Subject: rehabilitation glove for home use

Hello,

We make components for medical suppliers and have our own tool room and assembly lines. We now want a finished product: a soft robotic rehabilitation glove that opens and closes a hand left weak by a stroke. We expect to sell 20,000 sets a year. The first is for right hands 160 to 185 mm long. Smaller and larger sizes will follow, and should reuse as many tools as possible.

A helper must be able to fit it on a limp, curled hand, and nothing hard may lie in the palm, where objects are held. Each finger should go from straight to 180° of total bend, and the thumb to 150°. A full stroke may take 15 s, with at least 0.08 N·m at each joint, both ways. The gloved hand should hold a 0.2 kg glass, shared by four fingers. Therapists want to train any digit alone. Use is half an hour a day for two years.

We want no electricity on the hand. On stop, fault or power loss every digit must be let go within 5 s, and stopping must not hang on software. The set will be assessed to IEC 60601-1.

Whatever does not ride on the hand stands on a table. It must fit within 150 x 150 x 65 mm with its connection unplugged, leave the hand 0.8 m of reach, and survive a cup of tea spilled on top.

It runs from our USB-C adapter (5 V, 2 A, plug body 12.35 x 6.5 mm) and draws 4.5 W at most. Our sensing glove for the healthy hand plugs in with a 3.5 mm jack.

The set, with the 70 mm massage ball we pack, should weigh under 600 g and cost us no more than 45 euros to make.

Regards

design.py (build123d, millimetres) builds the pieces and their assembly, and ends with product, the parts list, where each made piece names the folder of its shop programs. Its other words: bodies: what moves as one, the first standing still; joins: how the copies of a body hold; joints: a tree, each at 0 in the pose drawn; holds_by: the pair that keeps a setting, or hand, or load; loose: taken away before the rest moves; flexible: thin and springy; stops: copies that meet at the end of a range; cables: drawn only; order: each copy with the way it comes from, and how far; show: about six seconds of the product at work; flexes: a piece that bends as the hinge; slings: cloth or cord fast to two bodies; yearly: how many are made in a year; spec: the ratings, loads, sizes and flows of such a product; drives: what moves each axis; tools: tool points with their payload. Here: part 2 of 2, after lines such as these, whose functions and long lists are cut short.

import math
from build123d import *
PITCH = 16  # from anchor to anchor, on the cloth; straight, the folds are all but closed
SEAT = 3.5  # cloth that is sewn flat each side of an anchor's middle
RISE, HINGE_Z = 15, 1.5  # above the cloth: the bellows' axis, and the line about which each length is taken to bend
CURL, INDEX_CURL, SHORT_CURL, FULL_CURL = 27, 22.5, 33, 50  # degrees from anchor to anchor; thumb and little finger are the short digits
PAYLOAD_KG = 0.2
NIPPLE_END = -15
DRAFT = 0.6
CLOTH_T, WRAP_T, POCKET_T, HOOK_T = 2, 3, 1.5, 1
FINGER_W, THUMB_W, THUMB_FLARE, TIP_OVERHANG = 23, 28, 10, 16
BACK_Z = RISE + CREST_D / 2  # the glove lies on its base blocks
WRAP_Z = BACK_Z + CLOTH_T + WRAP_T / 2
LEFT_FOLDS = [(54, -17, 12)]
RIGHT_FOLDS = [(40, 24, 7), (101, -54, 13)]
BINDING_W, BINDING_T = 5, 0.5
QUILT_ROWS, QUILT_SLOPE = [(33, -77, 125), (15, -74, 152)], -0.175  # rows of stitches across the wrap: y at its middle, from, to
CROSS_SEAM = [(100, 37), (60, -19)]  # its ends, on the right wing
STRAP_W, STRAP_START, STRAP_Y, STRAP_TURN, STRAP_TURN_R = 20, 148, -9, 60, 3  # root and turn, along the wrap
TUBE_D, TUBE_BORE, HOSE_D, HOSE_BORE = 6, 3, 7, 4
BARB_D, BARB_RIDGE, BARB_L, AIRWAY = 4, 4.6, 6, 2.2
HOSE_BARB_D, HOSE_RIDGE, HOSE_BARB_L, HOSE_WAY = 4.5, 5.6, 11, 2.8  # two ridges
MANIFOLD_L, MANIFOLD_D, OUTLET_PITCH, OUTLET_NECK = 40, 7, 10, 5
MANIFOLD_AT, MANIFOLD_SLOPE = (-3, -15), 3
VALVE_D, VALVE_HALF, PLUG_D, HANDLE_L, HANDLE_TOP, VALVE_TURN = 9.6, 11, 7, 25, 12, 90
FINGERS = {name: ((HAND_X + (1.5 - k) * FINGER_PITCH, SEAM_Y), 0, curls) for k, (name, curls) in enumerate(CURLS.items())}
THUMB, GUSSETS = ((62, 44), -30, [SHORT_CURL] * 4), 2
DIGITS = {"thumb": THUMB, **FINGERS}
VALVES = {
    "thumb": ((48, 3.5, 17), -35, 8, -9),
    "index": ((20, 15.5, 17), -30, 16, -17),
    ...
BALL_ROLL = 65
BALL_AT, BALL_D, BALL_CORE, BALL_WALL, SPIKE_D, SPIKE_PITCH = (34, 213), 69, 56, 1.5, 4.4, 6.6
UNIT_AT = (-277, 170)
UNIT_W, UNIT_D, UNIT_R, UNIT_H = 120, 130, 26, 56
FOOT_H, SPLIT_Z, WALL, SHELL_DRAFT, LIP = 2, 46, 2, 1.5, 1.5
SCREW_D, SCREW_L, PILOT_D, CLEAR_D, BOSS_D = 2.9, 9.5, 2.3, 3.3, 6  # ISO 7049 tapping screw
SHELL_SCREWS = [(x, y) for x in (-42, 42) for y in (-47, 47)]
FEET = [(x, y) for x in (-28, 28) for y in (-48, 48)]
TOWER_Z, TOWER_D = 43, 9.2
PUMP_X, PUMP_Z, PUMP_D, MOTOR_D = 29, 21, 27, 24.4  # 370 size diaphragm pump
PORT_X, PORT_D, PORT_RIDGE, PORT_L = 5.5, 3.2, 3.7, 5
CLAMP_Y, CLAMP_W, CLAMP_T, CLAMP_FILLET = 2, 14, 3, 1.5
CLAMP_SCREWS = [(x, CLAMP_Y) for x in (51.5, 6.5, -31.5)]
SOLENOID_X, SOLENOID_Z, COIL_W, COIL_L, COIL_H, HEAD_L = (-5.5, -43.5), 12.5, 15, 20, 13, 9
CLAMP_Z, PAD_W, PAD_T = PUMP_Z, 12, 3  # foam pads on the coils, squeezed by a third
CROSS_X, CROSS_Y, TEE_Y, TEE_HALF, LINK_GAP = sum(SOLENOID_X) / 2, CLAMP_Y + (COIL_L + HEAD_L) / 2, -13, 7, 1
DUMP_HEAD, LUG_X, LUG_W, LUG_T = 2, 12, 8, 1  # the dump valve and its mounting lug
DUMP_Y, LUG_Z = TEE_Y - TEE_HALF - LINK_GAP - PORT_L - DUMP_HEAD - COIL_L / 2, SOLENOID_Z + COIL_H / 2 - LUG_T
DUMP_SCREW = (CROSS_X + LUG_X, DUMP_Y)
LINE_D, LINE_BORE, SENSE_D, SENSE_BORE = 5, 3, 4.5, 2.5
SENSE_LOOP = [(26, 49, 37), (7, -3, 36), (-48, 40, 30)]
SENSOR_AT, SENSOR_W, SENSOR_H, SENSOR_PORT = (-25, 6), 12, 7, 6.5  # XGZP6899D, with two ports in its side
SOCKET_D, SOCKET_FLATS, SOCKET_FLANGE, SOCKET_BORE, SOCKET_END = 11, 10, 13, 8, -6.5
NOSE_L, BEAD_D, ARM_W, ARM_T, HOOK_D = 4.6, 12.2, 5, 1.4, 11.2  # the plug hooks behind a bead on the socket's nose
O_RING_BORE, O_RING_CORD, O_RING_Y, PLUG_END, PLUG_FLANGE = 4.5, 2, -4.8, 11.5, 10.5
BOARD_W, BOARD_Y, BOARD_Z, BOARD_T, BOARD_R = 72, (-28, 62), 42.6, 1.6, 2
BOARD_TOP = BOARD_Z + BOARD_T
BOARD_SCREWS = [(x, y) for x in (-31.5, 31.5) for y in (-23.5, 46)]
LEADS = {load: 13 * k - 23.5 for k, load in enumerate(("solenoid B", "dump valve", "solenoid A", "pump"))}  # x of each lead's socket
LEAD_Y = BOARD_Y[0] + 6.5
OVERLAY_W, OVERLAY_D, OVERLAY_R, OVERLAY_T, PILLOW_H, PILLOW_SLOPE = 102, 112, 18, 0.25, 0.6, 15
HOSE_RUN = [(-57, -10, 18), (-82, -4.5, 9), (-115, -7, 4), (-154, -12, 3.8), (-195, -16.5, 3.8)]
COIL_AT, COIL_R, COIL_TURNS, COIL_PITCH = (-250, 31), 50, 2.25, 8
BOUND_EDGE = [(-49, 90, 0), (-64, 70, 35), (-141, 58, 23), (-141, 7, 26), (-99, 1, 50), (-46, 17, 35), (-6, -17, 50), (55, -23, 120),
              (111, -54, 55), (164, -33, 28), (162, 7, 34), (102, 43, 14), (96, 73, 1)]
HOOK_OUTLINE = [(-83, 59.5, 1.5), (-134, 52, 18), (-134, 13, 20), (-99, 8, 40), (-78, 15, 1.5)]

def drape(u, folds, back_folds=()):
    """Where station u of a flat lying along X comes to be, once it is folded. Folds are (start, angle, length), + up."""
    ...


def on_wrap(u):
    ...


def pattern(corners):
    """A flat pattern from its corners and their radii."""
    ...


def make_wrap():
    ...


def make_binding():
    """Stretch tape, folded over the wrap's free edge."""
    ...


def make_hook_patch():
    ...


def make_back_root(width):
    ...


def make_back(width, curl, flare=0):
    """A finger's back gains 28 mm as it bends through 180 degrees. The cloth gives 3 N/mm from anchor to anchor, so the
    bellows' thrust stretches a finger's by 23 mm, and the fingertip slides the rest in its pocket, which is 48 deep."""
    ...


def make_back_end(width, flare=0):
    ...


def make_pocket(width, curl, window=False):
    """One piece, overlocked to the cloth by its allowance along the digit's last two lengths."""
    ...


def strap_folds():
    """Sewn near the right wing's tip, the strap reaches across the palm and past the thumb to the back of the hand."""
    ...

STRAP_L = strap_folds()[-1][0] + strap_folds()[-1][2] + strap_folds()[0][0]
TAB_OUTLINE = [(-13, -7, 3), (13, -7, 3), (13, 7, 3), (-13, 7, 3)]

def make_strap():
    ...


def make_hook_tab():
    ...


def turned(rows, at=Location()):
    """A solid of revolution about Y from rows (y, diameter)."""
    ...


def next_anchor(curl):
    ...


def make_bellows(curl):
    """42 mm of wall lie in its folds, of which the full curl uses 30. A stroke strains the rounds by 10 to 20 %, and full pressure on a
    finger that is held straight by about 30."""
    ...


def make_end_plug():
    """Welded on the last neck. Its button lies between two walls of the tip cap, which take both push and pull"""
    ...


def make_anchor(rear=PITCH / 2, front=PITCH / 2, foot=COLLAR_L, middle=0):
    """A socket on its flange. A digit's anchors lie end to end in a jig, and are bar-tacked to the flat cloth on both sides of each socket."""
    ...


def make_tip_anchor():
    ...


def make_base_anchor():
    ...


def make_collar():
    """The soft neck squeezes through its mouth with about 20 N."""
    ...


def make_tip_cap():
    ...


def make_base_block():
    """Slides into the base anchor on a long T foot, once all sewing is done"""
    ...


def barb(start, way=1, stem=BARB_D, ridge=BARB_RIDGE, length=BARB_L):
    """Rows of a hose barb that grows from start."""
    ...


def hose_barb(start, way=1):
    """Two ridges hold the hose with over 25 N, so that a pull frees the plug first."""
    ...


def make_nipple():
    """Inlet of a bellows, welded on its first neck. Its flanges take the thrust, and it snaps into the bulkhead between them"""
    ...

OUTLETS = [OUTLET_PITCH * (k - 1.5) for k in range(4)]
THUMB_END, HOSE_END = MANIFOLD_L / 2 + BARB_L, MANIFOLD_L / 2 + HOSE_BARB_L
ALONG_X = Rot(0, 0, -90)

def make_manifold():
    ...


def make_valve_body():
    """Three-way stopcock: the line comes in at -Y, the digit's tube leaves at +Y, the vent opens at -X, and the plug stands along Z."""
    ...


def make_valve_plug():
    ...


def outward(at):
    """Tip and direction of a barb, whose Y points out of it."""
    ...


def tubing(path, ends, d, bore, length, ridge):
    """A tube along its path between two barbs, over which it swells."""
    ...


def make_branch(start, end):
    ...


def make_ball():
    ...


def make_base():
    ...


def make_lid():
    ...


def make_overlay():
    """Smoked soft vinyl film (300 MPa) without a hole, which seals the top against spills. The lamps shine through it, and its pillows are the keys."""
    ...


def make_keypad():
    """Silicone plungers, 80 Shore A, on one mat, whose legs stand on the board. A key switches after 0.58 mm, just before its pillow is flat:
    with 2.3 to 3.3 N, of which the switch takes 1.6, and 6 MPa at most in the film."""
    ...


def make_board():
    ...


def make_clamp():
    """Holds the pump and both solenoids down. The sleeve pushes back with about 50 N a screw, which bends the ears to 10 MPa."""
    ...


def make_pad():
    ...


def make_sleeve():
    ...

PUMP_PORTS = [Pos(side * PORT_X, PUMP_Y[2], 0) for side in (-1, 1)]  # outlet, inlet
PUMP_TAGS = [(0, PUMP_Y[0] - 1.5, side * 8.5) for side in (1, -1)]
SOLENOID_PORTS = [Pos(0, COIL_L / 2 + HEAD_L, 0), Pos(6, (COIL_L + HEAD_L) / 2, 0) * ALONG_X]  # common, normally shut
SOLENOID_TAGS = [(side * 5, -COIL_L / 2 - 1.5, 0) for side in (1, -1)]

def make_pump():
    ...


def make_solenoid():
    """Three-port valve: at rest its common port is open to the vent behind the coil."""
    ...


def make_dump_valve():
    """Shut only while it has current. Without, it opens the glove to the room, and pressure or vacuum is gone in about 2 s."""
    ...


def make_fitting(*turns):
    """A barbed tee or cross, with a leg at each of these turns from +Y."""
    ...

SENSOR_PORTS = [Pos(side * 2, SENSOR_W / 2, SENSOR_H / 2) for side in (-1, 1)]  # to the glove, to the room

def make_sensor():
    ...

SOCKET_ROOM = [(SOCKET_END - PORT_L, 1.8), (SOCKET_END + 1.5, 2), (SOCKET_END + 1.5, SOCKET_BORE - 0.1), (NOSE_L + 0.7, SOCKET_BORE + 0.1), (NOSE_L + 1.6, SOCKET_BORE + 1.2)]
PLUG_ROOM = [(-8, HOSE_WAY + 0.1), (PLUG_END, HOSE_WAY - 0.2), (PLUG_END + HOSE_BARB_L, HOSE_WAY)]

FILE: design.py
def make_air_socket():
    inner = -WALL - 0.3
    with BuildPart() as socket:
        add(turned([*barb(SOCKET_END, -1, PORT_D + 0.2, PORT_RIDGE + 0.2, PORT_L), (SOCKET_END, SOCKET_D), (inner - 1.5, SOCKET_D), (inner - 1.5, SOCKET_FLANGE),
                    (inner, SOCKET_FLANGE), (inner, SOCKET_D), (0.1, SOCKET_D), (0.1, SOCKET_FLANGE), (1.6, SOCKET_FLANGE), (1.6, SOCKET_D),
                    (NOSE_L - 0.6, SOCKET_D), (NOSE_L - 0.2, BEAD_D), (NOSE_L + 0.6, BEAD_D), (NOSE_L + 1.6, SOCKET_D)]))
        add(turned(SOCKET_ROOM), mode=Mode.SUBTRACT)
        with Locations([(side * (SOCKET_FLATS + 4) / 2, inner, 0) for side in (-1, 1)]):  # flats that keep it from turning in the case
            Box(4, 0.1 - inner, SOCKET_FLANGE, align=(Align.CENTER, Align.MIN, Align.CENTER), mode=Mode.SUBTRACT)
    return socket.part


def make_hose_plug():
    """Two sprung arms hold it with about 20 N against 5 N of air, and let go to a straight pull"""
    stem, groove, half = SOCKET_BORE - 0.25, SOCKET_BORE - 1.55 * O_RING_CORD, 0.7 * O_RING_CORD
    with BuildPart() as plug:
        add(turned([(-8, stem - 1), (-7.5, stem), (O_RING_Y - half, stem), (O_RING_Y - half, groove), (O_RING_Y + half, groove), (O_RING_Y + half, stem),
                    (1.6, stem), (1.6, PLUG_FLANGE), (3.1, PLUG_FLANGE), (3.1, 7.5), (PLUG_END - 1.5, 7.5), (PLUG_END - 1.5, 11), (PLUG_END, 11), *hose_barb(PLUG_END)]))
        with BuildSketch(Plane.YZ):
            under, root = BEAD_D / 2 + 0.15, PLUG_END - 2
            arm = [(PLUG_END, under + ARM_T), (-2.6, under + ARM_T), (-2.6, under + 0.25), (-1.3, HOOK_D / 2), (-0.7, HOOK_D / 2), (-0.25, under), (root, under)]
            Polygon(*arm, *[(y, -z) for y, z in arm[::-1]], align=None)
        extrude(amount=ARM_W / 2, both=True, taper=DRAFT)
        add(turned(PLUG_ROOM), mode=Mode.SUBTRACT)
    return plug.part


def make_o_ring():
    with BuildPart() as ring:
        Torus((O_RING_BORE + O_RING_CORD) / 2, O_RING_CORD / 2)
    return ring.part


def make_screw():
    with BuildPart() as screw:
        add(turned([(-SCREW_L, 0.6), (2.3 - SCREW_L, SCREW_D), (0, SCREW_D), (0, 5.5), (1.4, 5.5), (2.4, 3.6)], Rot(90, 0, 0)))
        with Locations((0, 0, 2.4)):
            Box(2.8, 0.7, 2.6, mode=Mode.SUBTRACT)
            Box(0.7, 2.8, 2.6, mode=Mode.SUBTRACT)
    return screw.part


def make_foot():
    with BuildPart() as foot:
        Cone(4.2, 5, FOOT_H, align=(Align.CENTER, Align.CENTER, Align.MAX))
    return foot.part


def make_lead_socket():
    """JST PH side-entry header, two poles at 2 mm; its pins stand at y = 0."""
    with BuildPart() as header:
        with Locations((0, 1.35, 0)):
            Box(5.9, 7.6, 4.8, align=(Align.CENTER, Align.MAX, Align.MIN))
        with Locations((0, -1.2, 2.4)):
            Box(4.9, 6, 3.6, align=(Align.CENTER, Align.MAX, Align.CENTER), mode=Mode.SUBTRACT)
    return header.part


def make_lead_plug():
    with BuildPart() as plug:
        with Locations((0, -1.2, 2.4)):
            Box(4.92, 5.1, 3.62, align=(Align.CENTER, Align.MAX, Align.CENTER))
        with Locations((0, -6.25, 2.4)):
            Box(5.8, 1.8, 4.5, align=(Align.CENTER, Align.MAX, Align.CENTER))
    return plug.part


# ---------------------------------------------------------------- places

FLIP = Rot(0, 180, 0)  # the actuators hang under the cloth
CLOTH = Plane((0, 0, -CLOTH_T / 2), x_dir=(0, 1, 0), z_dir=(0, 0, -1)).location  # a flat pattern on its anchor
PALM = CLOTH * Pos(0, 0, CLOTH_T / 2)
ABOUT = Rot(0, 0, 180)


def anchors(name):
    (x, y), heading, curls = DIGITS[name]
    places = [on_wrap(x if name == "thumb" else 0) * Pos(x * (name != "thumb"), y, BACK_Z - WRAP_Z) * Rot(0, 0, heading) * FLIP]
    for curl in (*curls, CURL):
        places.append(places[-1] * next_anchor(curl))
    return places


ANCHORS = {name: anchors(name) for name in DIGITS}
BENDS = [(name, k, curl) for name, (_, _, curls) in DIGITS.items() for k, curl in enumerate(curls)]
LAST = {name: len(curls) for name, (_, _, curls) in DIGITS.items()}  # the anchor at which the tip's bellows starts
TIPS = list(LAST.items())
spans = lambda angle, names=DIGITS: [(name, k) for name, k, curl in BENDS if curl == angle and name in names]
starts = lambda keys: [ANCHORS[name][k] for name, k in keys]
MANIFOLD = Pos(*MANIFOLD_AT, BACK_Z + CLOTH_T - BINDING_T - MANIFOLD_D / 2) * Rot(-MANIFOLD_SLOPE, 0, 0)
VALVE_AT = {name: Pos(at) * Rot(0, 0, heading) * Rot(-slope, 0, 0) * Rot(0, 180 + roll, 0) for name, (at, heading, slope, roll) in VALVES.items()}
OUTLET_AT = {"thumb": MANIFOLD * ALONG_X * Pos(0, THUMB_END, 0),
             **{name: MANIFOLD * Pos(x, OUTLET_NECK + BARB_L, 0) for name, x in zip(FINGERS, OUTLETS[::-1])}}
INLET_AT = {name: ANCHORS[name][0] * Pos(0, NIPPLE_END, RISE) * ABOUT for name in DIGITS}
STRAP = on_wrap(STRAP_START) * Pos(0, STRAP_Y, -(WRAP_T + CLOTH_T) / 2) * ABOUT
HOOK_TAB = STRAP * drape(STRAP_L - 18, strap_folds()) * Pos(0, 0, (CLOTH_T + HOOK_T) / 2)
HOOK_U = HOOK_OUTLINE[0][0]
UNIT = Pos(*UNIT_AT, 0)
PUMP = UNIT * Pos(PUMP_X, 0, PUMP_Z)
SOLENOIDS = [UNIT * Pos(x, CLAMP_Y, SOLENOID_Z) * Rot(0, roll, 0) for x, roll in zip(SOLENOID_X, (180, 0))]
CROSS = UNIT * Pos(CROSS_X, CROSS_Y, SOLENOID_Z)
TEE = UNIT * Plane((CROSS_X, TEE_Y, SOLENOID_Z), x_dir=(0, 1, 0), z_dir=(-1, 0, 0)).location  # its stem points up
DUMP = UNIT * Pos(CROSS_X, DUMP_Y, SOLENOID_Z)
SENSOR = UNIT * Pos(*SENSOR_AT, BOARD_TOP) * Rot(0, 0, 90)
AIR_SOCKET = UNIT * Pos(CROSS_X, -UNIT_D / 2, SPLIT_Z) * ABOUT
PLUG = AIR_SOCKET * Pos(0, NOSE_L, 0)
LEAD_AT = [UNIT * Pos(x, LEAD_Y, BOARD_TOP) for x in LEADS.values()]
TIP, LEG, LINK = Pos(0, PORT_L, 0), Pos(0, TEE_HALF, 0), TEE_HALF + LINK_GAP / 2


def make_hose():
    """About 1 m long, its far end coiled"""
    steps = round(COIL_TURNS * 8)
    coil = [(COIL_AT[0] - COIL_R * math.sin(k * math.pi / 4), COIL_AT[1] - COIL_R * math.cos(k * math.pi / 4), HOSE_RUN[-1][2] + COIL_PITCH * k / 8) for k in range(steps + 1)]
    ends = MANIFOLD * Rot(0, 0, 90) * Pos(0, HOSE_END, 0), PLUG * Pos(0, PLUG_END + HOSE_BARB_L, 0)
    (a, out), (b, back) = map(outward, ends)
    with BuildLine() as path:
        Spline(a, *HOSE_RUN, *coil, b, tangents=(out, -back), tangent_scalars=(1, 1))
    return tubing(path.wire(), ends, HOSE_D, HOSE_BORE, HOSE_BARB_L, HOSE_RIDGE)


def make_line(start, end, first, last, via=(), d=LINE_D, bore=LINE_BORE):
    """A tube inside the unit: it leaves one barb straight for first, and comes straight to the other for last."""
    corners = [(at * Pos(0, y, 0)).position for at, y in ((start, 0), (start, first), *((UNIT * Pos(p), 0) for p in via), (end, last), (end, 0))]
    with BuildLine() as path:
        FilletPolyline(corners, radius=3 * d)
    return tubing(path.wire(), (start, end), d, bore, PORT_L, PORT_RIDGE)


def make_link_tube(gap=LINK_GAP):
    """A straight tube between two barbs whose tips are gap apart."""
    with BuildPart() as tube:
        Cylinder(LINE_D / 2, gap + 2 * PORT_L - 1, rotation=(0, 90, 0))
        Cylinder(LINE_BORE / 2, gap + 2 * PORT_L - 1, rotation=(0, 90, 0), mode=Mode.SUBTRACT)
    return tube.part


def make_sense_tube():
    """195 mm between its barbs. It reaches the cross with the lid standing upright on the base's front edge, and lies in a loop under the board."""
    return make_line(CROSS * LEG, SENSOR * SENSOR_PORTS[0] * Pos(0, SENSOR_PORT, 0), 13, 17, SENSE_LOOP, SENSE_D, SENSE_BORE)


def make_feed_tube(name):
    return make_branch(OUTLET_AT[name], VALVE_AT[name] * ABOUT * Pos(0, VALVE_HALF, 0))


def make_finger_tube(name):
    return make_branch(VALVE_AT[name] * Pos(0, VALVE_HALF, 0), INLET_AT[name])


if __name__ == "__main__":
    base_anchor, anchor, tip_anchor = make_base_anchor(), make_anchor(), make_tip_anchor()
    collar, cap, block, nipple, end_plug = make_collar(), make_tip_cap(), make_base_block(), make_nipple(), make_end_plug()
    bellows, index_bellows, short_bellows = make_bellows(CURL), make_bellows(INDEX_CURL), make_bellows(SHORT_CURL)
    back_root, back_end, pocket = make_back_root(FINGER_W), make_back_end(FINGER_W), make_pocket(FINGER_W, CURL, True)
    back, index_back, little_back = make_back(FINGER_W, CURL), make_back(FINGER_W, INDEX_CURL), make_back(FINGER_W, SHORT_CURL)
    gusset, thumb_back = make_back(THUMB_W, SHORT_CURL), make_back(THUMB_W, SHORT_CURL, THUMB_FLARE)
    valve_body, valve_plug, air_valve, link_tube = make_valve_body(), make_valve_plug(), make_solenoid(), make_link_tube()
    screw, foot, lead_socket, lead_plug, pad = make_screw(), make_foot(), make_lead_socket(), make_lead_plug(), make_pad()
    assembly = Compound(children=[
        on_wrap(0) * make_wrap(),  # Wrap-1
        on_wrap(0) * make_binding(),  # Edge binding-1
        on_wrap(HOOK_U) * Pos(-HOOK_U, 0, (WRAP_T + HOOK_T) / 2) * make_hook_patch(),  # Hook patch-1
        STRAP * make_strap(),  # Strap-1
        HOOK_TAB * make_hook_tab(),  # Hook tab-1
        *[ANCHORS[name][0] * ABOUT * CLOTH * back_root for name in FINGERS],  # Finger back root
        *[at * CLOTH * index_back for at in starts(spans(INDEX_CURL))],  # Index back
        *[at * CLOTH * back for at in starts(spans(CURL, FINGERS))],  # Finger back
        *[at * CLOTH * little_back for at in starts(spans(SHORT_CURL, FINGERS))],  # Little back
        *[ANCHORS[name][-2] * CLOTH * back_end for name in FINGERS],  # Finger back end
        *[ANCHORS[name][-1] * PALM * pocket for name in FINGERS],  # Finger pocket
        ANCHORS["thumb"][0] * ABOUT * CLOTH * make_back_root(THUMB_W),  # Thumb gusset root-1
        *[at * CLOTH * gusset for at in starts(spans(SHORT_CURL, ["thumb"])[:GUSSETS])],  # Thumb gusset
        *[at * CLOTH * thumb_back for at in starts(spans(SHORT_CURL, ["thumb"])[GUSSETS:])],  # Thumb back
        ANCHORS["thumb"][-2] * CLOTH * make_back_end(THUMB_W, THUMB_FLARE),  # Thumb back end-1
        ANCHORS["thumb"][-1] * PALM * make_pocket(THUMB_W, SHORT_CURL),  # Thumb pocket-1
        *[ANCHORS[name][0] * base_anchor for name in DIGITS],  # Base anchor
        *[at * anchor for name in DIGITS for at in ANCHORS[name][1:-1]],  # Anchor
        *[ANCHORS[name][-1] * tip_anchor for name in DIGITS],  # Tip anchor
        *[at * collar for name in DIGITS for at in ANCHORS[name][1:-1]],  # Collar
        *[ANCHORS[name][-1] * cap for name in DIGITS],  # Tip cap
        *[ANCHORS[name][0] * block for name in DIGITS],  # Base block
        *[ANCHORS[name][0] * Pos(0, 0, RISE) * nipple for name in DIGITS],  # Inlet nipple
        *[at * bellows for at in starts(spans(CURL) + TIPS)],  # Bellows
        *[at * index_bellows for at in starts(spans(INDEX_CURL))],  # Index bellows
        *[at * short_bellows for at in starts(spans(SHORT_CURL))],  # Short digit bellows
        *[ANCHORS[name][-1] * Pos(0, 0, RISE) * end_plug for name in DIGITS],  # End plug
        MANIFOLD * make_manifold(),  # Manifold-1
        *[at * valve_body for at in VALVE_AT.values()],  # Valve body
        *[at * valve_plug for at in VALVE_AT.values()],  # Valve plug
        make_feed_tube("thumb"),  # Thumb feed tube-1
        make_feed_tube("index"),  # Index feed tube-1
        make_feed_tube("middle"),  # Middle feed tube-1
        make_feed_tube("ring"),  # Ring feed tube-1
        make_feed_tube("little"),  # Little feed tube-1
        make_finger_tube("thumb"),  # Thumb inlet tube-1
        make_finger_tube("index"),  # Index inlet tube-1
        make_finger_tube("middle"),  # Middle inlet tube-1
        make_finger_tube("ring"),  # Ring inlet tube-1
        make_finger_tube("little"),  # Little inlet tube-1
        make_hose(),  # Hose-1
        PLUG * make_hose_plug(),  # Hose plug-1
        PLUG * Pos(0, O_RING_Y, 0) * Rot(90, 0, 0) * make_o_ring(),  # O-ring-1
        AIR_SOCKET * make_air_socket(),  # Air socket-1
        UNIT * make_base(),  # Bottom shell-1
        UNIT * make_lid(),  # Top shell-1
        UNIT * Pos(0, 0, UNIT_H - OVERLAY_T) * make_overlay(),  # Overlay-1
        UNIT * make_keypad(),  # Keypad-1
        UNIT * Pos(0, 0, BOARD_Z) * make_board(),  # Control board-1
        SENSOR * make_sensor(),  # Pressure sensor-1
        *[at * lead_socket for at in LEAD_AT],  # Lead socket
        *[at * lead_plug for at in LEAD_AT],  # Lead plug
        PUMP * make_pump(),  # Air pump-1
        PUMP * Pos(0, CLAMP_Y, 0) * make_sleeve(),  # Pump sleeve-1
        *[at * air_valve for at in SOLENOIDS],  # Solenoid valve
        DUMP * make_dump_valve(),  # Dump valve-1
        UNIT * make_clamp(),  # Clamp bar-1
        *[UNIT * Pos(x, CLAMP_Y, CLAMP_Z - PAD_T / 2) * pad for x in SOLENOID_X],  # Coil pad
        CROSS * make_fitting(0, 90, 180, 270),  # Cross-1
        TEE * make_fitting(90, 180, 270),  # Tee-1
        *[at * Pos(side * LINK, 0, 0) * link_tube for at, side in ((CROSS, 1), (CROSS, -1), (TEE, -1))],  # Link tube
        TEE * Pos((CROSS_Y - TEE_Y) / 2, 0, 0) * make_link_tube(CROSS_Y - TEE_Y - 2 * TEE_HALF),  # Main tube-1
        make_line(PUMP * PUMP_PORTS[0] * TIP, SOLENOIDS[0] * SOLENOID_PORTS[0] * TIP, 16, 17),  # Pressure tube-1
        make_line(PUMP * PUMP_PORTS[1] * TIP, SOLENOIDS[1] * SOLENOID_PORTS[0] * TIP, 28, 13.5),  # Suction tube-1
        make_line(TEE * ABOUT * LEG, AIR_SOCKET * Pos(0, SOCKET_END, 0) * ABOUT * TIP, 9.5, 6),  # Outlet tube-1
        make_sense_tube(),  # Sense tube-1
        *[UNIT * Pos(x, y, CLAMP_Z + CLAMP_T) * screw for x, y in CLAMP_SCREWS],  # Screw
        UNIT * Pos(*DUMP_SCREW, LUG_Z + LUG_T) * screw,  # Screw-4
        *[UNIT * Pos(x, y, BOARD_Z) * FLIP * screw for x, y in BOARD_SCREWS],  # Screw
        *[UNIT * Pos(x, y, TOWER_Z - WALL) * FLIP * screw for x, y in SHELL_SCREWS],  # Screw
        *[UNIT * Pos(x, y, FOOT_H) * foot for x, y in FEET],  # Foot
        Pos(*BALL_AT, BALL_D / 2) * make_ball(),  # Massage ball-1
    ])


# ---------------------------------------------------------------- product


def copies(piece, keys):
    return {key: f"{piece}-{n}" for n, key in enumerate(keys, 1)}


stations = lambda first: [(name, k) for name, last in TIPS for k in range(first, last + 1)]
ROOTS, ENDS = [(name, 0) for name in DIGITS], [(name, last + 1) for name, last in TIPS]
ANCHOR = {**copies("Base anchor", ROOTS), **copies("Anchor", stations(1)), **copies("Tip anchor", ENDS)}
CLIP = {**copies("Base block", ROOTS), **copies("Collar", stations(1)), **copies("Tip cap", ENDS)}
BELLOWS = {**copies("Bellows", spans(CURL) + TIPS), **copies("Index bellows", spans(INDEX_CURL)), **copies("Short digit bellows", spans(SHORT_CURL))}
FABRIC = {**copies("Finger back root", [(name, -1) for name in FINGERS]), **copies("Index back", spans(INDEX_CURL)), **copies("Finger back", spans(CURL, FINGERS)),
          **copies("Little back", spans(SHORT_CURL, FINGERS)), **copies("Finger back end", [(name, LAST[name]) for name in FINGERS]), ("thumb", -1): "Thumb gusset root-1",
          **copies("Thumb gusset", spans(SHORT_CURL, ["thumb"])[:GUSSETS]), **copies("Thumb back", spans(SHORT_CURL, ["thumb"])[GUSSETS:]), ("thumb", LAST["thumb"]): "Thumb back end-1"}
POCKET = {"thumb": "Thumb pocket-1", **copies("Finger pocket", FINGERS)}
NIPPLE, END_PLUG = (copies(piece, DIGITS) for piece in ("Inlet nipple", "End plug"))
VALVE, HANDLE = (copies(piece, DIGITS) for piece in ("Valve body", "Valve plug"))
FEED, INLET = ({name: f"{name.title()} {kind} tube-1" for name in DIGITS} for kind in ("feed", "inlet"))
link = lambda name, k: f"{name} link {k + 1}" if k >= 0 else "frame"
bend = lambda name, k: f"{name} {k + 1}"
point = lambda at, *p: [round(v, 4) for v in (at * Pos(*p)).position]
way = lambda at, *d: [round(v, 6) for v in (at * Pos(*d)).position - at.position]

made = lambda folder, material, finish: {"folder": folder, "material": material, "finish": finish}
bought = lambda what, material, finish, **more: {"bought": what, "material": material, "finish": finish, **more}
BLUE, BLACK, SOFT, HARD, STRIP = "#1557c8 fabric", "#17171a fabric", "#2b2b2d rubber", "#242426 plastic", "#1a62cf plastic"
tube = lambda what, d=TUBE_D, finish=SOFT: bought(what, "silicone", finish, tube=d)

bodies = {"frame": ["Wrap-1"], "ball": ["Massage ball-1"], **{f"{name} handle": [HANDLE[name]] for name in DIGITS}}
length = lambda name, k: [FABRIC[name, k], BELLOWS[name, k], ANCHOR[name, k + 1], CLIP[name, k + 1]]
for name, k, _ in BENDS:
    bodies[link(name, k)] = length(name, k)
for name, k in TIPS:
    bodies[link(name, k - 1)] += [*length(name, k), END_PLUG[name], POCKET[name]]

# The manifold is tacked to the cuff with loops of thread round its ribs
# Each tube is stretched over a barb, and the O-ring into its groove
# "weld" is a hot-plate butt weld, PP to PP, which the thrust pulls with under 0.5 MPa. Curved nests hold the lengths by their outside, all in one plane.
joins = [[copy, "Wrap-1", "sew"] for copy in ("Edge binding-1", "Hook patch-1", "Strap-1")]
joins += [["Hook tab-1", "Strap-1", "sew"], ["Manifold-1", "Edge binding-1", "sew"], [FABRIC["thumb", GUSSETS], FABRIC["thumb", GUSSETS - 1], "sew"]]
for name, last in TIPS:
    joins += [[FABRIC[name, -1], "Wrap-1", "sew"], [FABRIC[name, -1], ANCHOR[name, 0], "sew"], *[[POCKET[name], FABRIC[name, last - n], "sew"] for n in range(3)],
              [NIPPLE[name], BELLOWS[name, 0], "weld"], [END_PLUG[name], BELLOWS[name, last], "weld"],
              [CLIP[name, 0], ANCHOR[name, 0], "snap"], [NIPPLE[name], CLIP[name, 0], "snap"], [BELLOWS[name, last], CLIP[name, last + 1], "snap"],
              [FEED[name], "Manifold-1", "press"], [FEED[name], VALVE[name], "press"], [INLET[name], VALVE[name], "press"], [INLET[name], NIPPLE[name], "press"]]
    for k in range(last + 1):
        joins += [[FABRIC[name, k], ANCHOR[name, k], "sew"], [FABRIC[name, k], ANCHOR[name, k + 1], "sew"], [CLIP[name, k + 1], ANCHOR[name, k + 1], "snap"]]
    for k in range(1, last + 1):
        joins += [[BELLOWS[name, k - 1], BELLOWS[name, k], "weld"], [BELLOWS[name, k - 1], CLIP[name, k], "snap"], [BELLOWS[name, k], CLIP[name, k], "snap"]]
SOCKETS = range(1, len(LEADS) + 1)
joins += [[a, b, "press"] for a, b in (
    ("Hose-1", "Manifold-1"), ("Hose-1", "Hose plug-1"), ("O-ring-1", "Hose plug-1"), ("Pump sleeve-1", "Air pump-1"),
    ("Outlet tube-1", "Air socket-1"), ("Outlet tube-1", "Tee-1"), ("Link tube-3", "Tee-1"), ("Link tube-3", "Dump valve-1"),
    ("Main tube-1", "Tee-1"), ("Main tube-1", "Cross-1"), ("Sense tube-1", "Cross-1"), ("Sense tube-1", "Pressure sensor-1"),
    ("Link tube-1", "Cross-1"), ("Link tube-2", "Cross-1"), ("Link tube-1", "Solenoid valve-1"), ("Link tube-2", "Solenoid valve-2"),
    ("Pressure tube-1", "Air pump-1"), ("Pressure tube-1", "Solenoid valve-1"), ("Suction tube-1", "Air pump-1"), ("Suction tube-1", "Solenoid valve-2"),
    *((f"Lead plug-{n}", f"Lead socket-{n}") for n in SOCKETS))]
joins += [["Hose plug-1", "Air socket-1", "snap"], *[[f"Coil pad-{n}", "Clamp bar-1", "glue"] for n in (1, 2)],
          ["Overlay-1", "Top shell-1", "glue"], *[[f"Foot-{n}", "Bottom shell-1", "glue"] for n in (1, 2, 3, 4)],
          ["Pressure sensor-1", "Control board-1", "solder"], *[[f"Lead socket-{n}", "Control board-1", "solder"] for n in SOCKETS]]

put = lambda copy, at, d, travel: {"put": [copy], "from": way(at, *d), "travel": travel}
several = lambda piece, numbers, d, travel: {"put": [f"{piece}-{n}" for n in numbers], "from": d, "travel": travel}
pushed_on = lambda copy: {"put": [copy], "in_place": "threaded"}
UP, DOWN, SIDE, AHEAD, BACK = (0, 0, 1), (0, 0, -1), (1, 0, 0), (0, 1, 0), (0, -1, 0)
# The binding is folded over the edge as it is sewn, and each tube is bent by hand and pushed on its barbs
order = [{"put": ["Wrap-1"]}, {"put": ["Edge binding-1"], "in_place": "wound"}, put("Hook patch-1", on_wrap(HOOK_U), UP, 20),
         {"group": "strap", "steps": [{"put": ["Strap-1"]}, put("Hook tab-1", STRAP * drape(STRAP_L, strap_folds()), UP, 20)]},
         put("@strap", on_wrap(0), DOWN, 60)]
for name, last in TIPS:  # all seams are sewn flat, the anchors' before the pocket covers them, and before any clip is on the glove
    at = ANCHORS[name]
    order += [put(FABRIC[name, -1], at[0], UP, 8), *[put(FABRIC[name, k], at[k], AHEAD, 10) for k in range(last + 1)]]
    order += [*[put(ANCHOR[name, k], at[k], UP, 8) for k in range(last + 2)], put(POCKET[name], at[last], DOWN, 5)]
for name, last in TIPS:
    at = ANCHORS[name]
    order += [put(CLIP[name, k], at[k], SIDE, 14) for k in range(last + 2)]
    tube_steps = [{"put": [NIPPLE[name]]}, *[put(BELLOWS[name, k], at[k], AHEAD, 5) for k in range(last + 1)], put(END_PLUG[name], at[-1], AHEAD, 5)]
    order += [{"group": f"{name} actuator", "steps": tube_steps}, put(f"@{name} actuator", at[0], SIDE, 20)]
for name in DIGITS:  # each line is built outward from its nipple; the manifold goes into the free ends, and is tacked last
    order += [pushed_on(INLET[name]), {"put": [VALVE[name], HANDLE[name]], "from": way(VALVE_AT[name], *BACK), "travel": BARB_L}]
order += [*[pushed_on(FEED[name]) for name in FINGERS], put("Manifold-1", MANIFOLD, BACK, 8), pushed_on(FEED["thumb"])]

order += [
    {"group": "pump unit", "steps": [
        {"put": ["Bottom shell-1"]},
        {"group": "pump", "steps": [{"put": ["Air pump-1"]}, put("Pump sleeve-1", UNIT, AHEAD, 45)]}, put("@pump", UNIT, UP, 50),
        {"group": "valves", "steps": [{"put": ["Cross-1"]}, put("Link tube-1", UNIT, SIDE, 12), put("Link tube-2", UNIT, (-1, 0, 0), 12),
                                      put("Solenoid valve-1", UNIT, SIDE, 12), put("Solenoid valve-2", UNIT, (-1, 0, 0), 12),
                                      *[put(copy, UNIT, BACK, 12) for copy in ("Main tube-1", "Tee-1", "Link tube-3", "Dump valve-1")]]},
        put("@valves", UNIT, UP, 50), several("Screw", (4,), UP, 40),
        put("Air socket-1", UNIT, UP, 15), pushed_on("Outlet tube-1"), pushed_on("Pressure tube-1"), pushed_on("Suction tube-1"),
        {"group": "clamp", "steps": [{"put": ["Clamp bar-1"]}, several("Coil pad", (1, 2), DOWN, 10)]}, put("@clamp", UNIT, UP, 40), several("Screw", (1, 2, 3), UP, 40),
        {"group": "lid", "steps": [
            {"put": ["Top shell-1"]}, put("Overlay-1", UNIT, UP, 10), put("Keypad-1", UNIT, DOWN, 20),
            {"group": "board", "steps": [{"put": ["Control board-1"]}, put("Pressure sensor-1", UNIT, UP, 10), several("Lead socket", SOCKETS, UP, 10)]},
            put("@board", UNIT, DOWN, 20), several("Screw", (5, 6, 7, 8), DOWN, 20), several("Lead plug", SOCKETS, BACK, 8), pushed_on("Sense tube-1")]},
        put("@lid", UNIT, UP, 50),  # it stands open on the front edge until the sense tube is on the cross
        several("Screw", (9, 10, 11, 12), DOWN, 60), several("Foot", (1, 2, 3, 4), DOWN, 10)]},
    put("@pump unit", UNIT, UP, 60),
    {"group": "plug", "steps": [{"put": ["Hose plug-1"]}, put("O-ring-1", UNIT, AHEAD, 6)]}, put("@plug", AIR_SOCKET, AHEAD, 18),
    pushed_on("Hose-1"), put("Massage ball-1", UNIT, UP, 80)]


def lead(socket, pole, tag, *via):
    """One core from a lead plug to the solder tag of a load; its loop lets the lid stand upright on the base's front edge."""
    side = 2 * pole - 1
    return {"d": 1.1, "finish": ("red plastic", "black plastic")[pole],
            "through": [["frame", point(LEAD_AT[socket], side, -7.9, 2.4), [0, -1, 0]],
                        *[["frame", point(UNIT, x + side, y - side, z), list(d)] for (x, y, z), d in via], ["frame", tag, [0, 1, 0]]]}


def seam(name):
    """The overlock seam round a digit's edge, as one thread"""
    last, (width, flare, first) = LAST[name], (THUMB_W, THUMB_FLARE, GUSSETS) if name == "thumb" else (FINGER_W, 0, 1)
    r = width / 2 - 0.5
    spot = lambda k, x, y, dx, dy: [link(name, min(k, last) - 1), point(ANCHORS[name][k], x, y, 0.45), way(ANCHORS[name][k], dx, dy, 0)]
    seats = [(k, y) for k in range(first, last + 1) for y in (1 - SEAT, SEAT - 1)][1:-1]
    return {"d": 0.9, "finish": "#6fa8ee fabric", "through": [
        *[spot(k, r, y, 0, 1) for k, y in seats],
        *[spot(last + 1, r * math.cos(t), TIP_OVERHANG - width / 2 + r * math.sin(t), -math.sin(t), math.cos(t)) for t in (n * math.pi / 4 for n in range(5))],
        *[spot(k, -r - flare, y, 0, -1) for k, y in seats[::-1]]]}


def stitches(stations, lift):
    """A row of stitches on the wrap's inner face, through (u, y) of the flat with its direction there."""
    return {"d": 0.6, "finish": "#2c2c30 fabric", "through": [
        ["frame", point(on_wrap(u), 0, y, WRAP_T / 2 + lift + 0.3), way(on_wrap(u), du, dy, 0)] for u, y, du, dy in stations]}


def quilting(middle, first, last):
    creases = [side * u for side, folds in ((1, RIGHT_FOLDS), (-1, LEFT_FOLDS)) for start, _, length in folds for u in (start, start + length / 2, start + length)]
    return stitches([(u, middle + QUILT_SLOPE * u, 1, QUILT_SLOPE) for u in sorted([first, *creases, last])], 0)


def binding_seam():
    rim = pattern([*BOUND_EDGE, (60, 120, 0), (0, 120, 0)]).wire().offset_2d(1 - BINDING_W)
    spots = [(*tuple(edge @ t)[:2], *tuple(edge % t)[:2]) for edge in rim.order_edges()
             for count in [math.ceil(edge.length / 7)] for t in ((n + 0.5) / count for n in range(count))]
    bound = lambda u, y: y < 50 or u < -56
    start = next(n for n, spot in enumerate(spots) if not bound(*spot[:2]))
    return stitches([spot for spot in spots[start:] + spots[:start] if bound(*spot[:2])], BINDING_T)


def cross_seam():
    (u, y), (end_u, end_y) = CROSS_SEAM
    return stitches([(u + (end_u - u) * n / 5, y + (end_y - y) * n / 5, end_u - u, end_y - y) for n in range(6)], 0)


def patch_seam():
    rim = pattern(HOOK_OUTLINE).wire().offset_2d(-2)
    return stitches([(*tuple(edge @ t)[:2], *tuple(edge % t)[:2]) for edge in rim.order_edges() for t in (0.08, 0.5, 0.92)], HOOK_T)


def tab_seam():
    """The stitches that hold the hook tab show on the strap's outer face."""
    rim = pattern(TAB_OUTLINE).wire().offset_2d(-1.5)
    return {"d": 0.6, "finish": "#12409a fabric", "through": [
        ["frame", point(HOOK_TAB, *tuple(edge @ t)[:2], -HOOK_T / 2 - CLOTH_T - 0.3), way(HOOK_TAB, *(edge % t))] for edge in rim.order_edges() for t in (0.15, 0.85)]}


# Supply: 5 V, 2 A at most, from USB-C J1 through the 1.5 A fuse F1. It feeds the controller U1 (0.03 A with its lamps), the pressure
# sensor U4 and the switch Q4. Only through Q4 is the drive rail fed, and on it hang the pump (0.5 A; fuse F2, low-side switch Q3, lead J6),
# solenoids A and B (0.22 A each; Q2 and Q1, leads J5 and J3) and the dump valve (0.15 A, lead J4). A stalled pump takes 1.3 A and blows F2, 0.63 A.
# U1 switches a solenoid first, then holds it at half power and starts the pump gently, so that running takes about 4 W.
# Key SW1 starts and stops. It toggles the flip-flop U2, which works Q4 without the controller; the controller can only clear it.
# So stop, a fault that U1 sees or a pulled USB lead cuts all drives, the dump valve falls open, and the hand is free.
# The circuit that clears U2 on a fault without U1 is still missing.
# U4 ends each stroke at the level that is set, +80 and -50 kPa at most, however many digits are shut off; the pump itself cannot pass
# +100 and -55. A stroke in which the pressure does not move clears U2. A digit whose hand valve is shut is open to the room.
# J2 takes the mirror glove's contact. The USB lead and the mirror glove are left out
cables = [*[lead(3, pole, point(PUMP, *PUMP_TAGS[pole]), ((14, -55, 34), DOWN), ((13, -55, 16), DOWN), ((21, -55, 8), SIDE), ((29, 5 * pole - 53, 21 - 9 * pole), (0, 1, 1 - pole))) for pole in (0, 1)],
          *[lead(2, pole, point(SOLENOIDS[0], *SOLENOID_TAGS[pole]), ((2.5, -55, 34), DOWN), ((1, -55, 17), DOWN), ((-2, -44, 8), AHEAD)) for pole in (0, 1)],
          *[lead(1, pole, point(DUMP, *SOLENOID_TAGS[1 - pole]), ((-10, -55, 36), DOWN), ((-10, -44, 26 + 2 * pole), AHEAD),
                 ((-18, -36, 25 + 2 * pole), (-1, 0, 0)), ((-25, -45, 25), BACK), ((8 * pole - 28.5, -57, 18), DOWN)) for pole in (0, 1)],
          *[lead(0, pole, point(SOLENOIDS[1], *SOLENOID_TAGS[1 - pole]), ((-31, -38, 47), (-1, -1, -0.2)), ((-33, -55, 33), DOWN), ((-33.5, -44, 24 + 2 * pole), (0, 1, -0.1)),
                 ((-42, -35, 24 + 2 * pole), (-1, 0.3, 0)), ((-52, -34, 16), DOWN), ((-46, -25, 9), (0.3, 1, 0))) for pole in (0, 1)],
          *[seam(name) for name in DIGITS], *[quilting(*row) for row in QUILT_ROWS], binding_seam(), cross_seam(), patch_seam(), tab_seam()]

curled = lambda names, angle: {bend(name, k): angle - curl for name, k, curl in BENDS if name in names}
others = lambda turn: {f"{name} valve": turn for name in DIGITS if name != "index"}
relaxed = lambda names: {bend(name, k): 0 for name, k, _ in BENDS if name in names}  # as a digit lies without air, and so while it is shut off
show = [{"move": {"ball": BALL_ROLL}, "seconds": 0.4}, {"move": curled(DIGITS, 0), "seconds": 1.8}, {"move": relaxed(DIGITS), "seconds": 1.8},
        {"move": others(VALVE_TURN), "seconds": 0.3}, {"move": curled(["index"], 0), "seconds": 1}, {"move": relaxed(["index"]), "seconds": 1},
        {"move": others(0), "seconds": 0.3}]

product = {
    "name": "Soft robotic rehabilitation glove",
    "yearly": 20000,
    "pieces": {
        "Wrap": made("wrap", "fabric", BLACK),
        "Edge binding": bought("fold-over stretch binding tape 15 mm", "fabric", "#222226 fabric"),
        "Hook patch": made("hook_patch", "fabric", "#3c4040 fabric"),
        "Strap": made("strap", "fabric", BLUE),
        "Hook tab": made("hook_tab", "fabric", "#3c4040 fabric"),
        **{name: bought("stretch neoprene tape 23 x 2, one length a finger", "fabric", BLUE)
           for name in ("Finger back root", "Index back", "Finger back", "Little back", "Finger back end")},
        **{name: bought("stretch neoprene tape 28 x 2, one length", "fabric", BLACK) for name in ("Thumb gusset root", "Thumb gusset")},
        **{name: bought("stretch neoprene tape 38 x 2, one length", "fabric", BLUE) for name in ("Thumb back", "Thumb back end")},
        "Finger pocket": made("finger_pocket", "fabric", BLUE),
        "Thumb pocket": made("thumb_pocket", "fabric", BLUE),
        "Base anchor": made("base_anchor", "TPU", HARD),
        "Anchor": made("anchor", "TPU", STRIP),
        "Tip anchor": made("tip_anchor", "TPU", STRIP),
        "Collar": made("collar", "PP", HARD),
        "Tip cap": made("tip_cap", "PP", HARD),
        "Base block": made("base_block", "PP", HARD),
        "Inlet nipple": made("inlet_nipple", "PP", HARD),
        "End plug": made("end_plug", "PP", HARD),
        "Bellows": {**made("bellows", "PP", SOFT), "flexible": True},
        "Index bellows": {**made("index_bellows", "PP", SOFT), "flexible": True},
        "Short digit bellows": {**made("short_digit_bellows", "PP", SOFT), "flexible": True},
        "Manifold": made("manifold", "PP", HARD),
        "Valve body": bought("three-way stopcock to drawing, barbs for 3 mm tube, 3.2 mm ports, side vent, greased friction plug", "PC", "clear"),
        "Valve plug": bought("three-way stopcock to drawing, barbs for 3 mm tube, 3.2 mm ports, side vent, greased friction plug", "HDPE", "white plastic"),
        **{copy[:-2]: tube("silicone tube 3 x 6, cut to length") for copy in (*FEED.values(), *INLET.values())},
        "Hose": tube("silicone hose 4 x 7, 1 m", HOSE_D),
        "Hose plug": made("hose_plug", "acetal (POM)", HARD),
        "O-ring": {"bought": "ORING 4.5x2", "material": "rubber NBR"},
        "Air socket": made("air_socket", "acetal (POM)", HARD),
        "Bottom shell": made("bottom_shell", "ABS", "white plastic"),
        "Top shell": made("top_shell", "ABS", "white plastic"),
        "Overlay": made("overlay", "PVC", "black plastic"),
        "Keypad": made("keypad", "silicone", "#9aa0a6 rubber"),
        "Control board": made("control_board", "FR4", "green plastic"),
        "Pressure sensor": bought("pressure sensor XGZP6899D, -100 to +100 kPa, I2C, 5 V", "PPS-GF40", "black plastic", grams=1.5),
        "Lead socket": bought("JST PH header S2B-PH-K, 2 A", "PA6", "white plastic"),
        "Lead plug": bought("JST PH plug PHR-2 with crimped contacts", "PA6", "white plastic"),
        "Air pump": bought("370 diaphragm air pump 5 V 2.5 W, 3 L/min, +100 and -55 kPa, with suppression capacitor", "ABS", "steel", grams=62),
        "Pump sleeve": made("pump_sleeve", "rubber EPDM", "black rubber"),
        "Solenoid valve": bought("three-port solenoid air valve 5 V 1.1 W", "mild steel S235", "zinc steel", grams=16),
        "Dump valve": bought("normally open solenoid air valve 5 V 0.75 W, 1 mm seat, with lug", "mild steel S235", "zinc steel", grams=14),
        "Clamp bar": made("clamp_bar", "ABS", "white plastic"),
        "Coil pad": made("coil_pad", "foam", "black foam"),
        "Cross": bought("barbed cross 3 mm", "PP", "white plastic"),
        "Tee": bought("barbed tee 3 mm", "PP", "white plastic"),
        **{name: tube("silicone tube 3 x 5, cut to length", LINE_D, "#d9dcdc rubber") for name in ("Link tube", "Main tube", "Pressure tube", "Suction tube", "Outlet tube")},
        "Sense tube": tube("silicone tube 2.5 x 4.5, cut to length", SENSE_D, "#d9dcdc rubber"),
        "Screw": {"bought": "TAPPING 2.9x9.5"},
        "Foot": {"bought": "FOOT 10x2"},
        "Massage ball": bought("spiked massage ball 70 mm, air filled", "PVC", "#f01e32 plastic", grams=35, prop=True),
    },
    "bodies": bodies,
    "joins": joins,
    "joints": [
        *[{"name": bend(name, k), "type": "hinge", "on": link(name, k - 1), "moves": link(name, k), "axis": way(ANCHORS[name][k], -1, 0, 0),
           "at": point(ANCHORS[name][k] * Pos(0, PITCH / 2, 0) * Rot(-curl / 2, 0, 0), 0, 0, HINGE_Z), "range": [-curl, FULL_CURL - curl], "flexes": BELLOWS[name, k]}
          for name, k, curl in BENDS],
        *[{"name": f"{name} valve", "type": "hinge", "on": "frame", "moves": f"{name} handle", "at": point(at, 0, 0, 0), "axis": way(at, *UP),
           "range": [0, VALVE_TURN], "holds_by": [HANDLE[name], VALVE[name]]} for name, at in VALVE_AT.items()],
        # The ball lies free and rolls
        {"name": "ball", "type": "slide", "on": "frame", "moves": "ball", "at": [*BALL_AT, BALL_D / 2], "axis": AHEAD, "range": [0, BALL_ROLL], "loose": True},
    ],
    "stops": [{"joint": f"{name} valve", "at": at, "between": [HANDLE[name], VALVE[name]]} for name in DIGITS for at in (0, VALVE_TURN)],
    # Each pocket is sewn on across its digit's last hinge, and folds there as the cloth does.
    "slings": [[FABRIC[name, k], link(name, k - 1), link(name, k)] for name, k, _ in BENDS]
    + [[POCKET[name], link(name, last - 2), link(name, last - 1)] for name, last in TIPS],
    # "rated" is the least that a bend gives both ways over a hand's range, at +80 and -50 kPa; as it lies it closes with "peak" or more.
    # A stroke takes 5 to 13 s.
    "drives": [{"joint": bend(name, k), "by": [CLIP[name, k], BELLOWS[name, k]], "rated": 0.1, "peak": 0.14, "speed": 7} for name, k, _ in BENDS],
    "tools": [{"on": FABRIC[name, LAST[name]], "at": point(ANCHORS[name][-1], 0, 0, -CLOTH_T), "payload_kg": PAYLOAD_KG / len(FINGERS)} for name in FINGERS],
    "order": order,
    "cables": cables,
    "show": show,
    "spec": {"grams": 515, "volts": 5, "watts": 4,
             "flows": [{"of": "air", "bar": 1, "in": point(CROSS, 0, 0, 0), "out": point(ANCHORS[name][-1], 0, -2, RISE),
                        "open": {f"{name} valve": 0}, "shut": {f"{name} valve": VALVE_TURN}, "bore": 1.8} for name in DIGITS]},
}
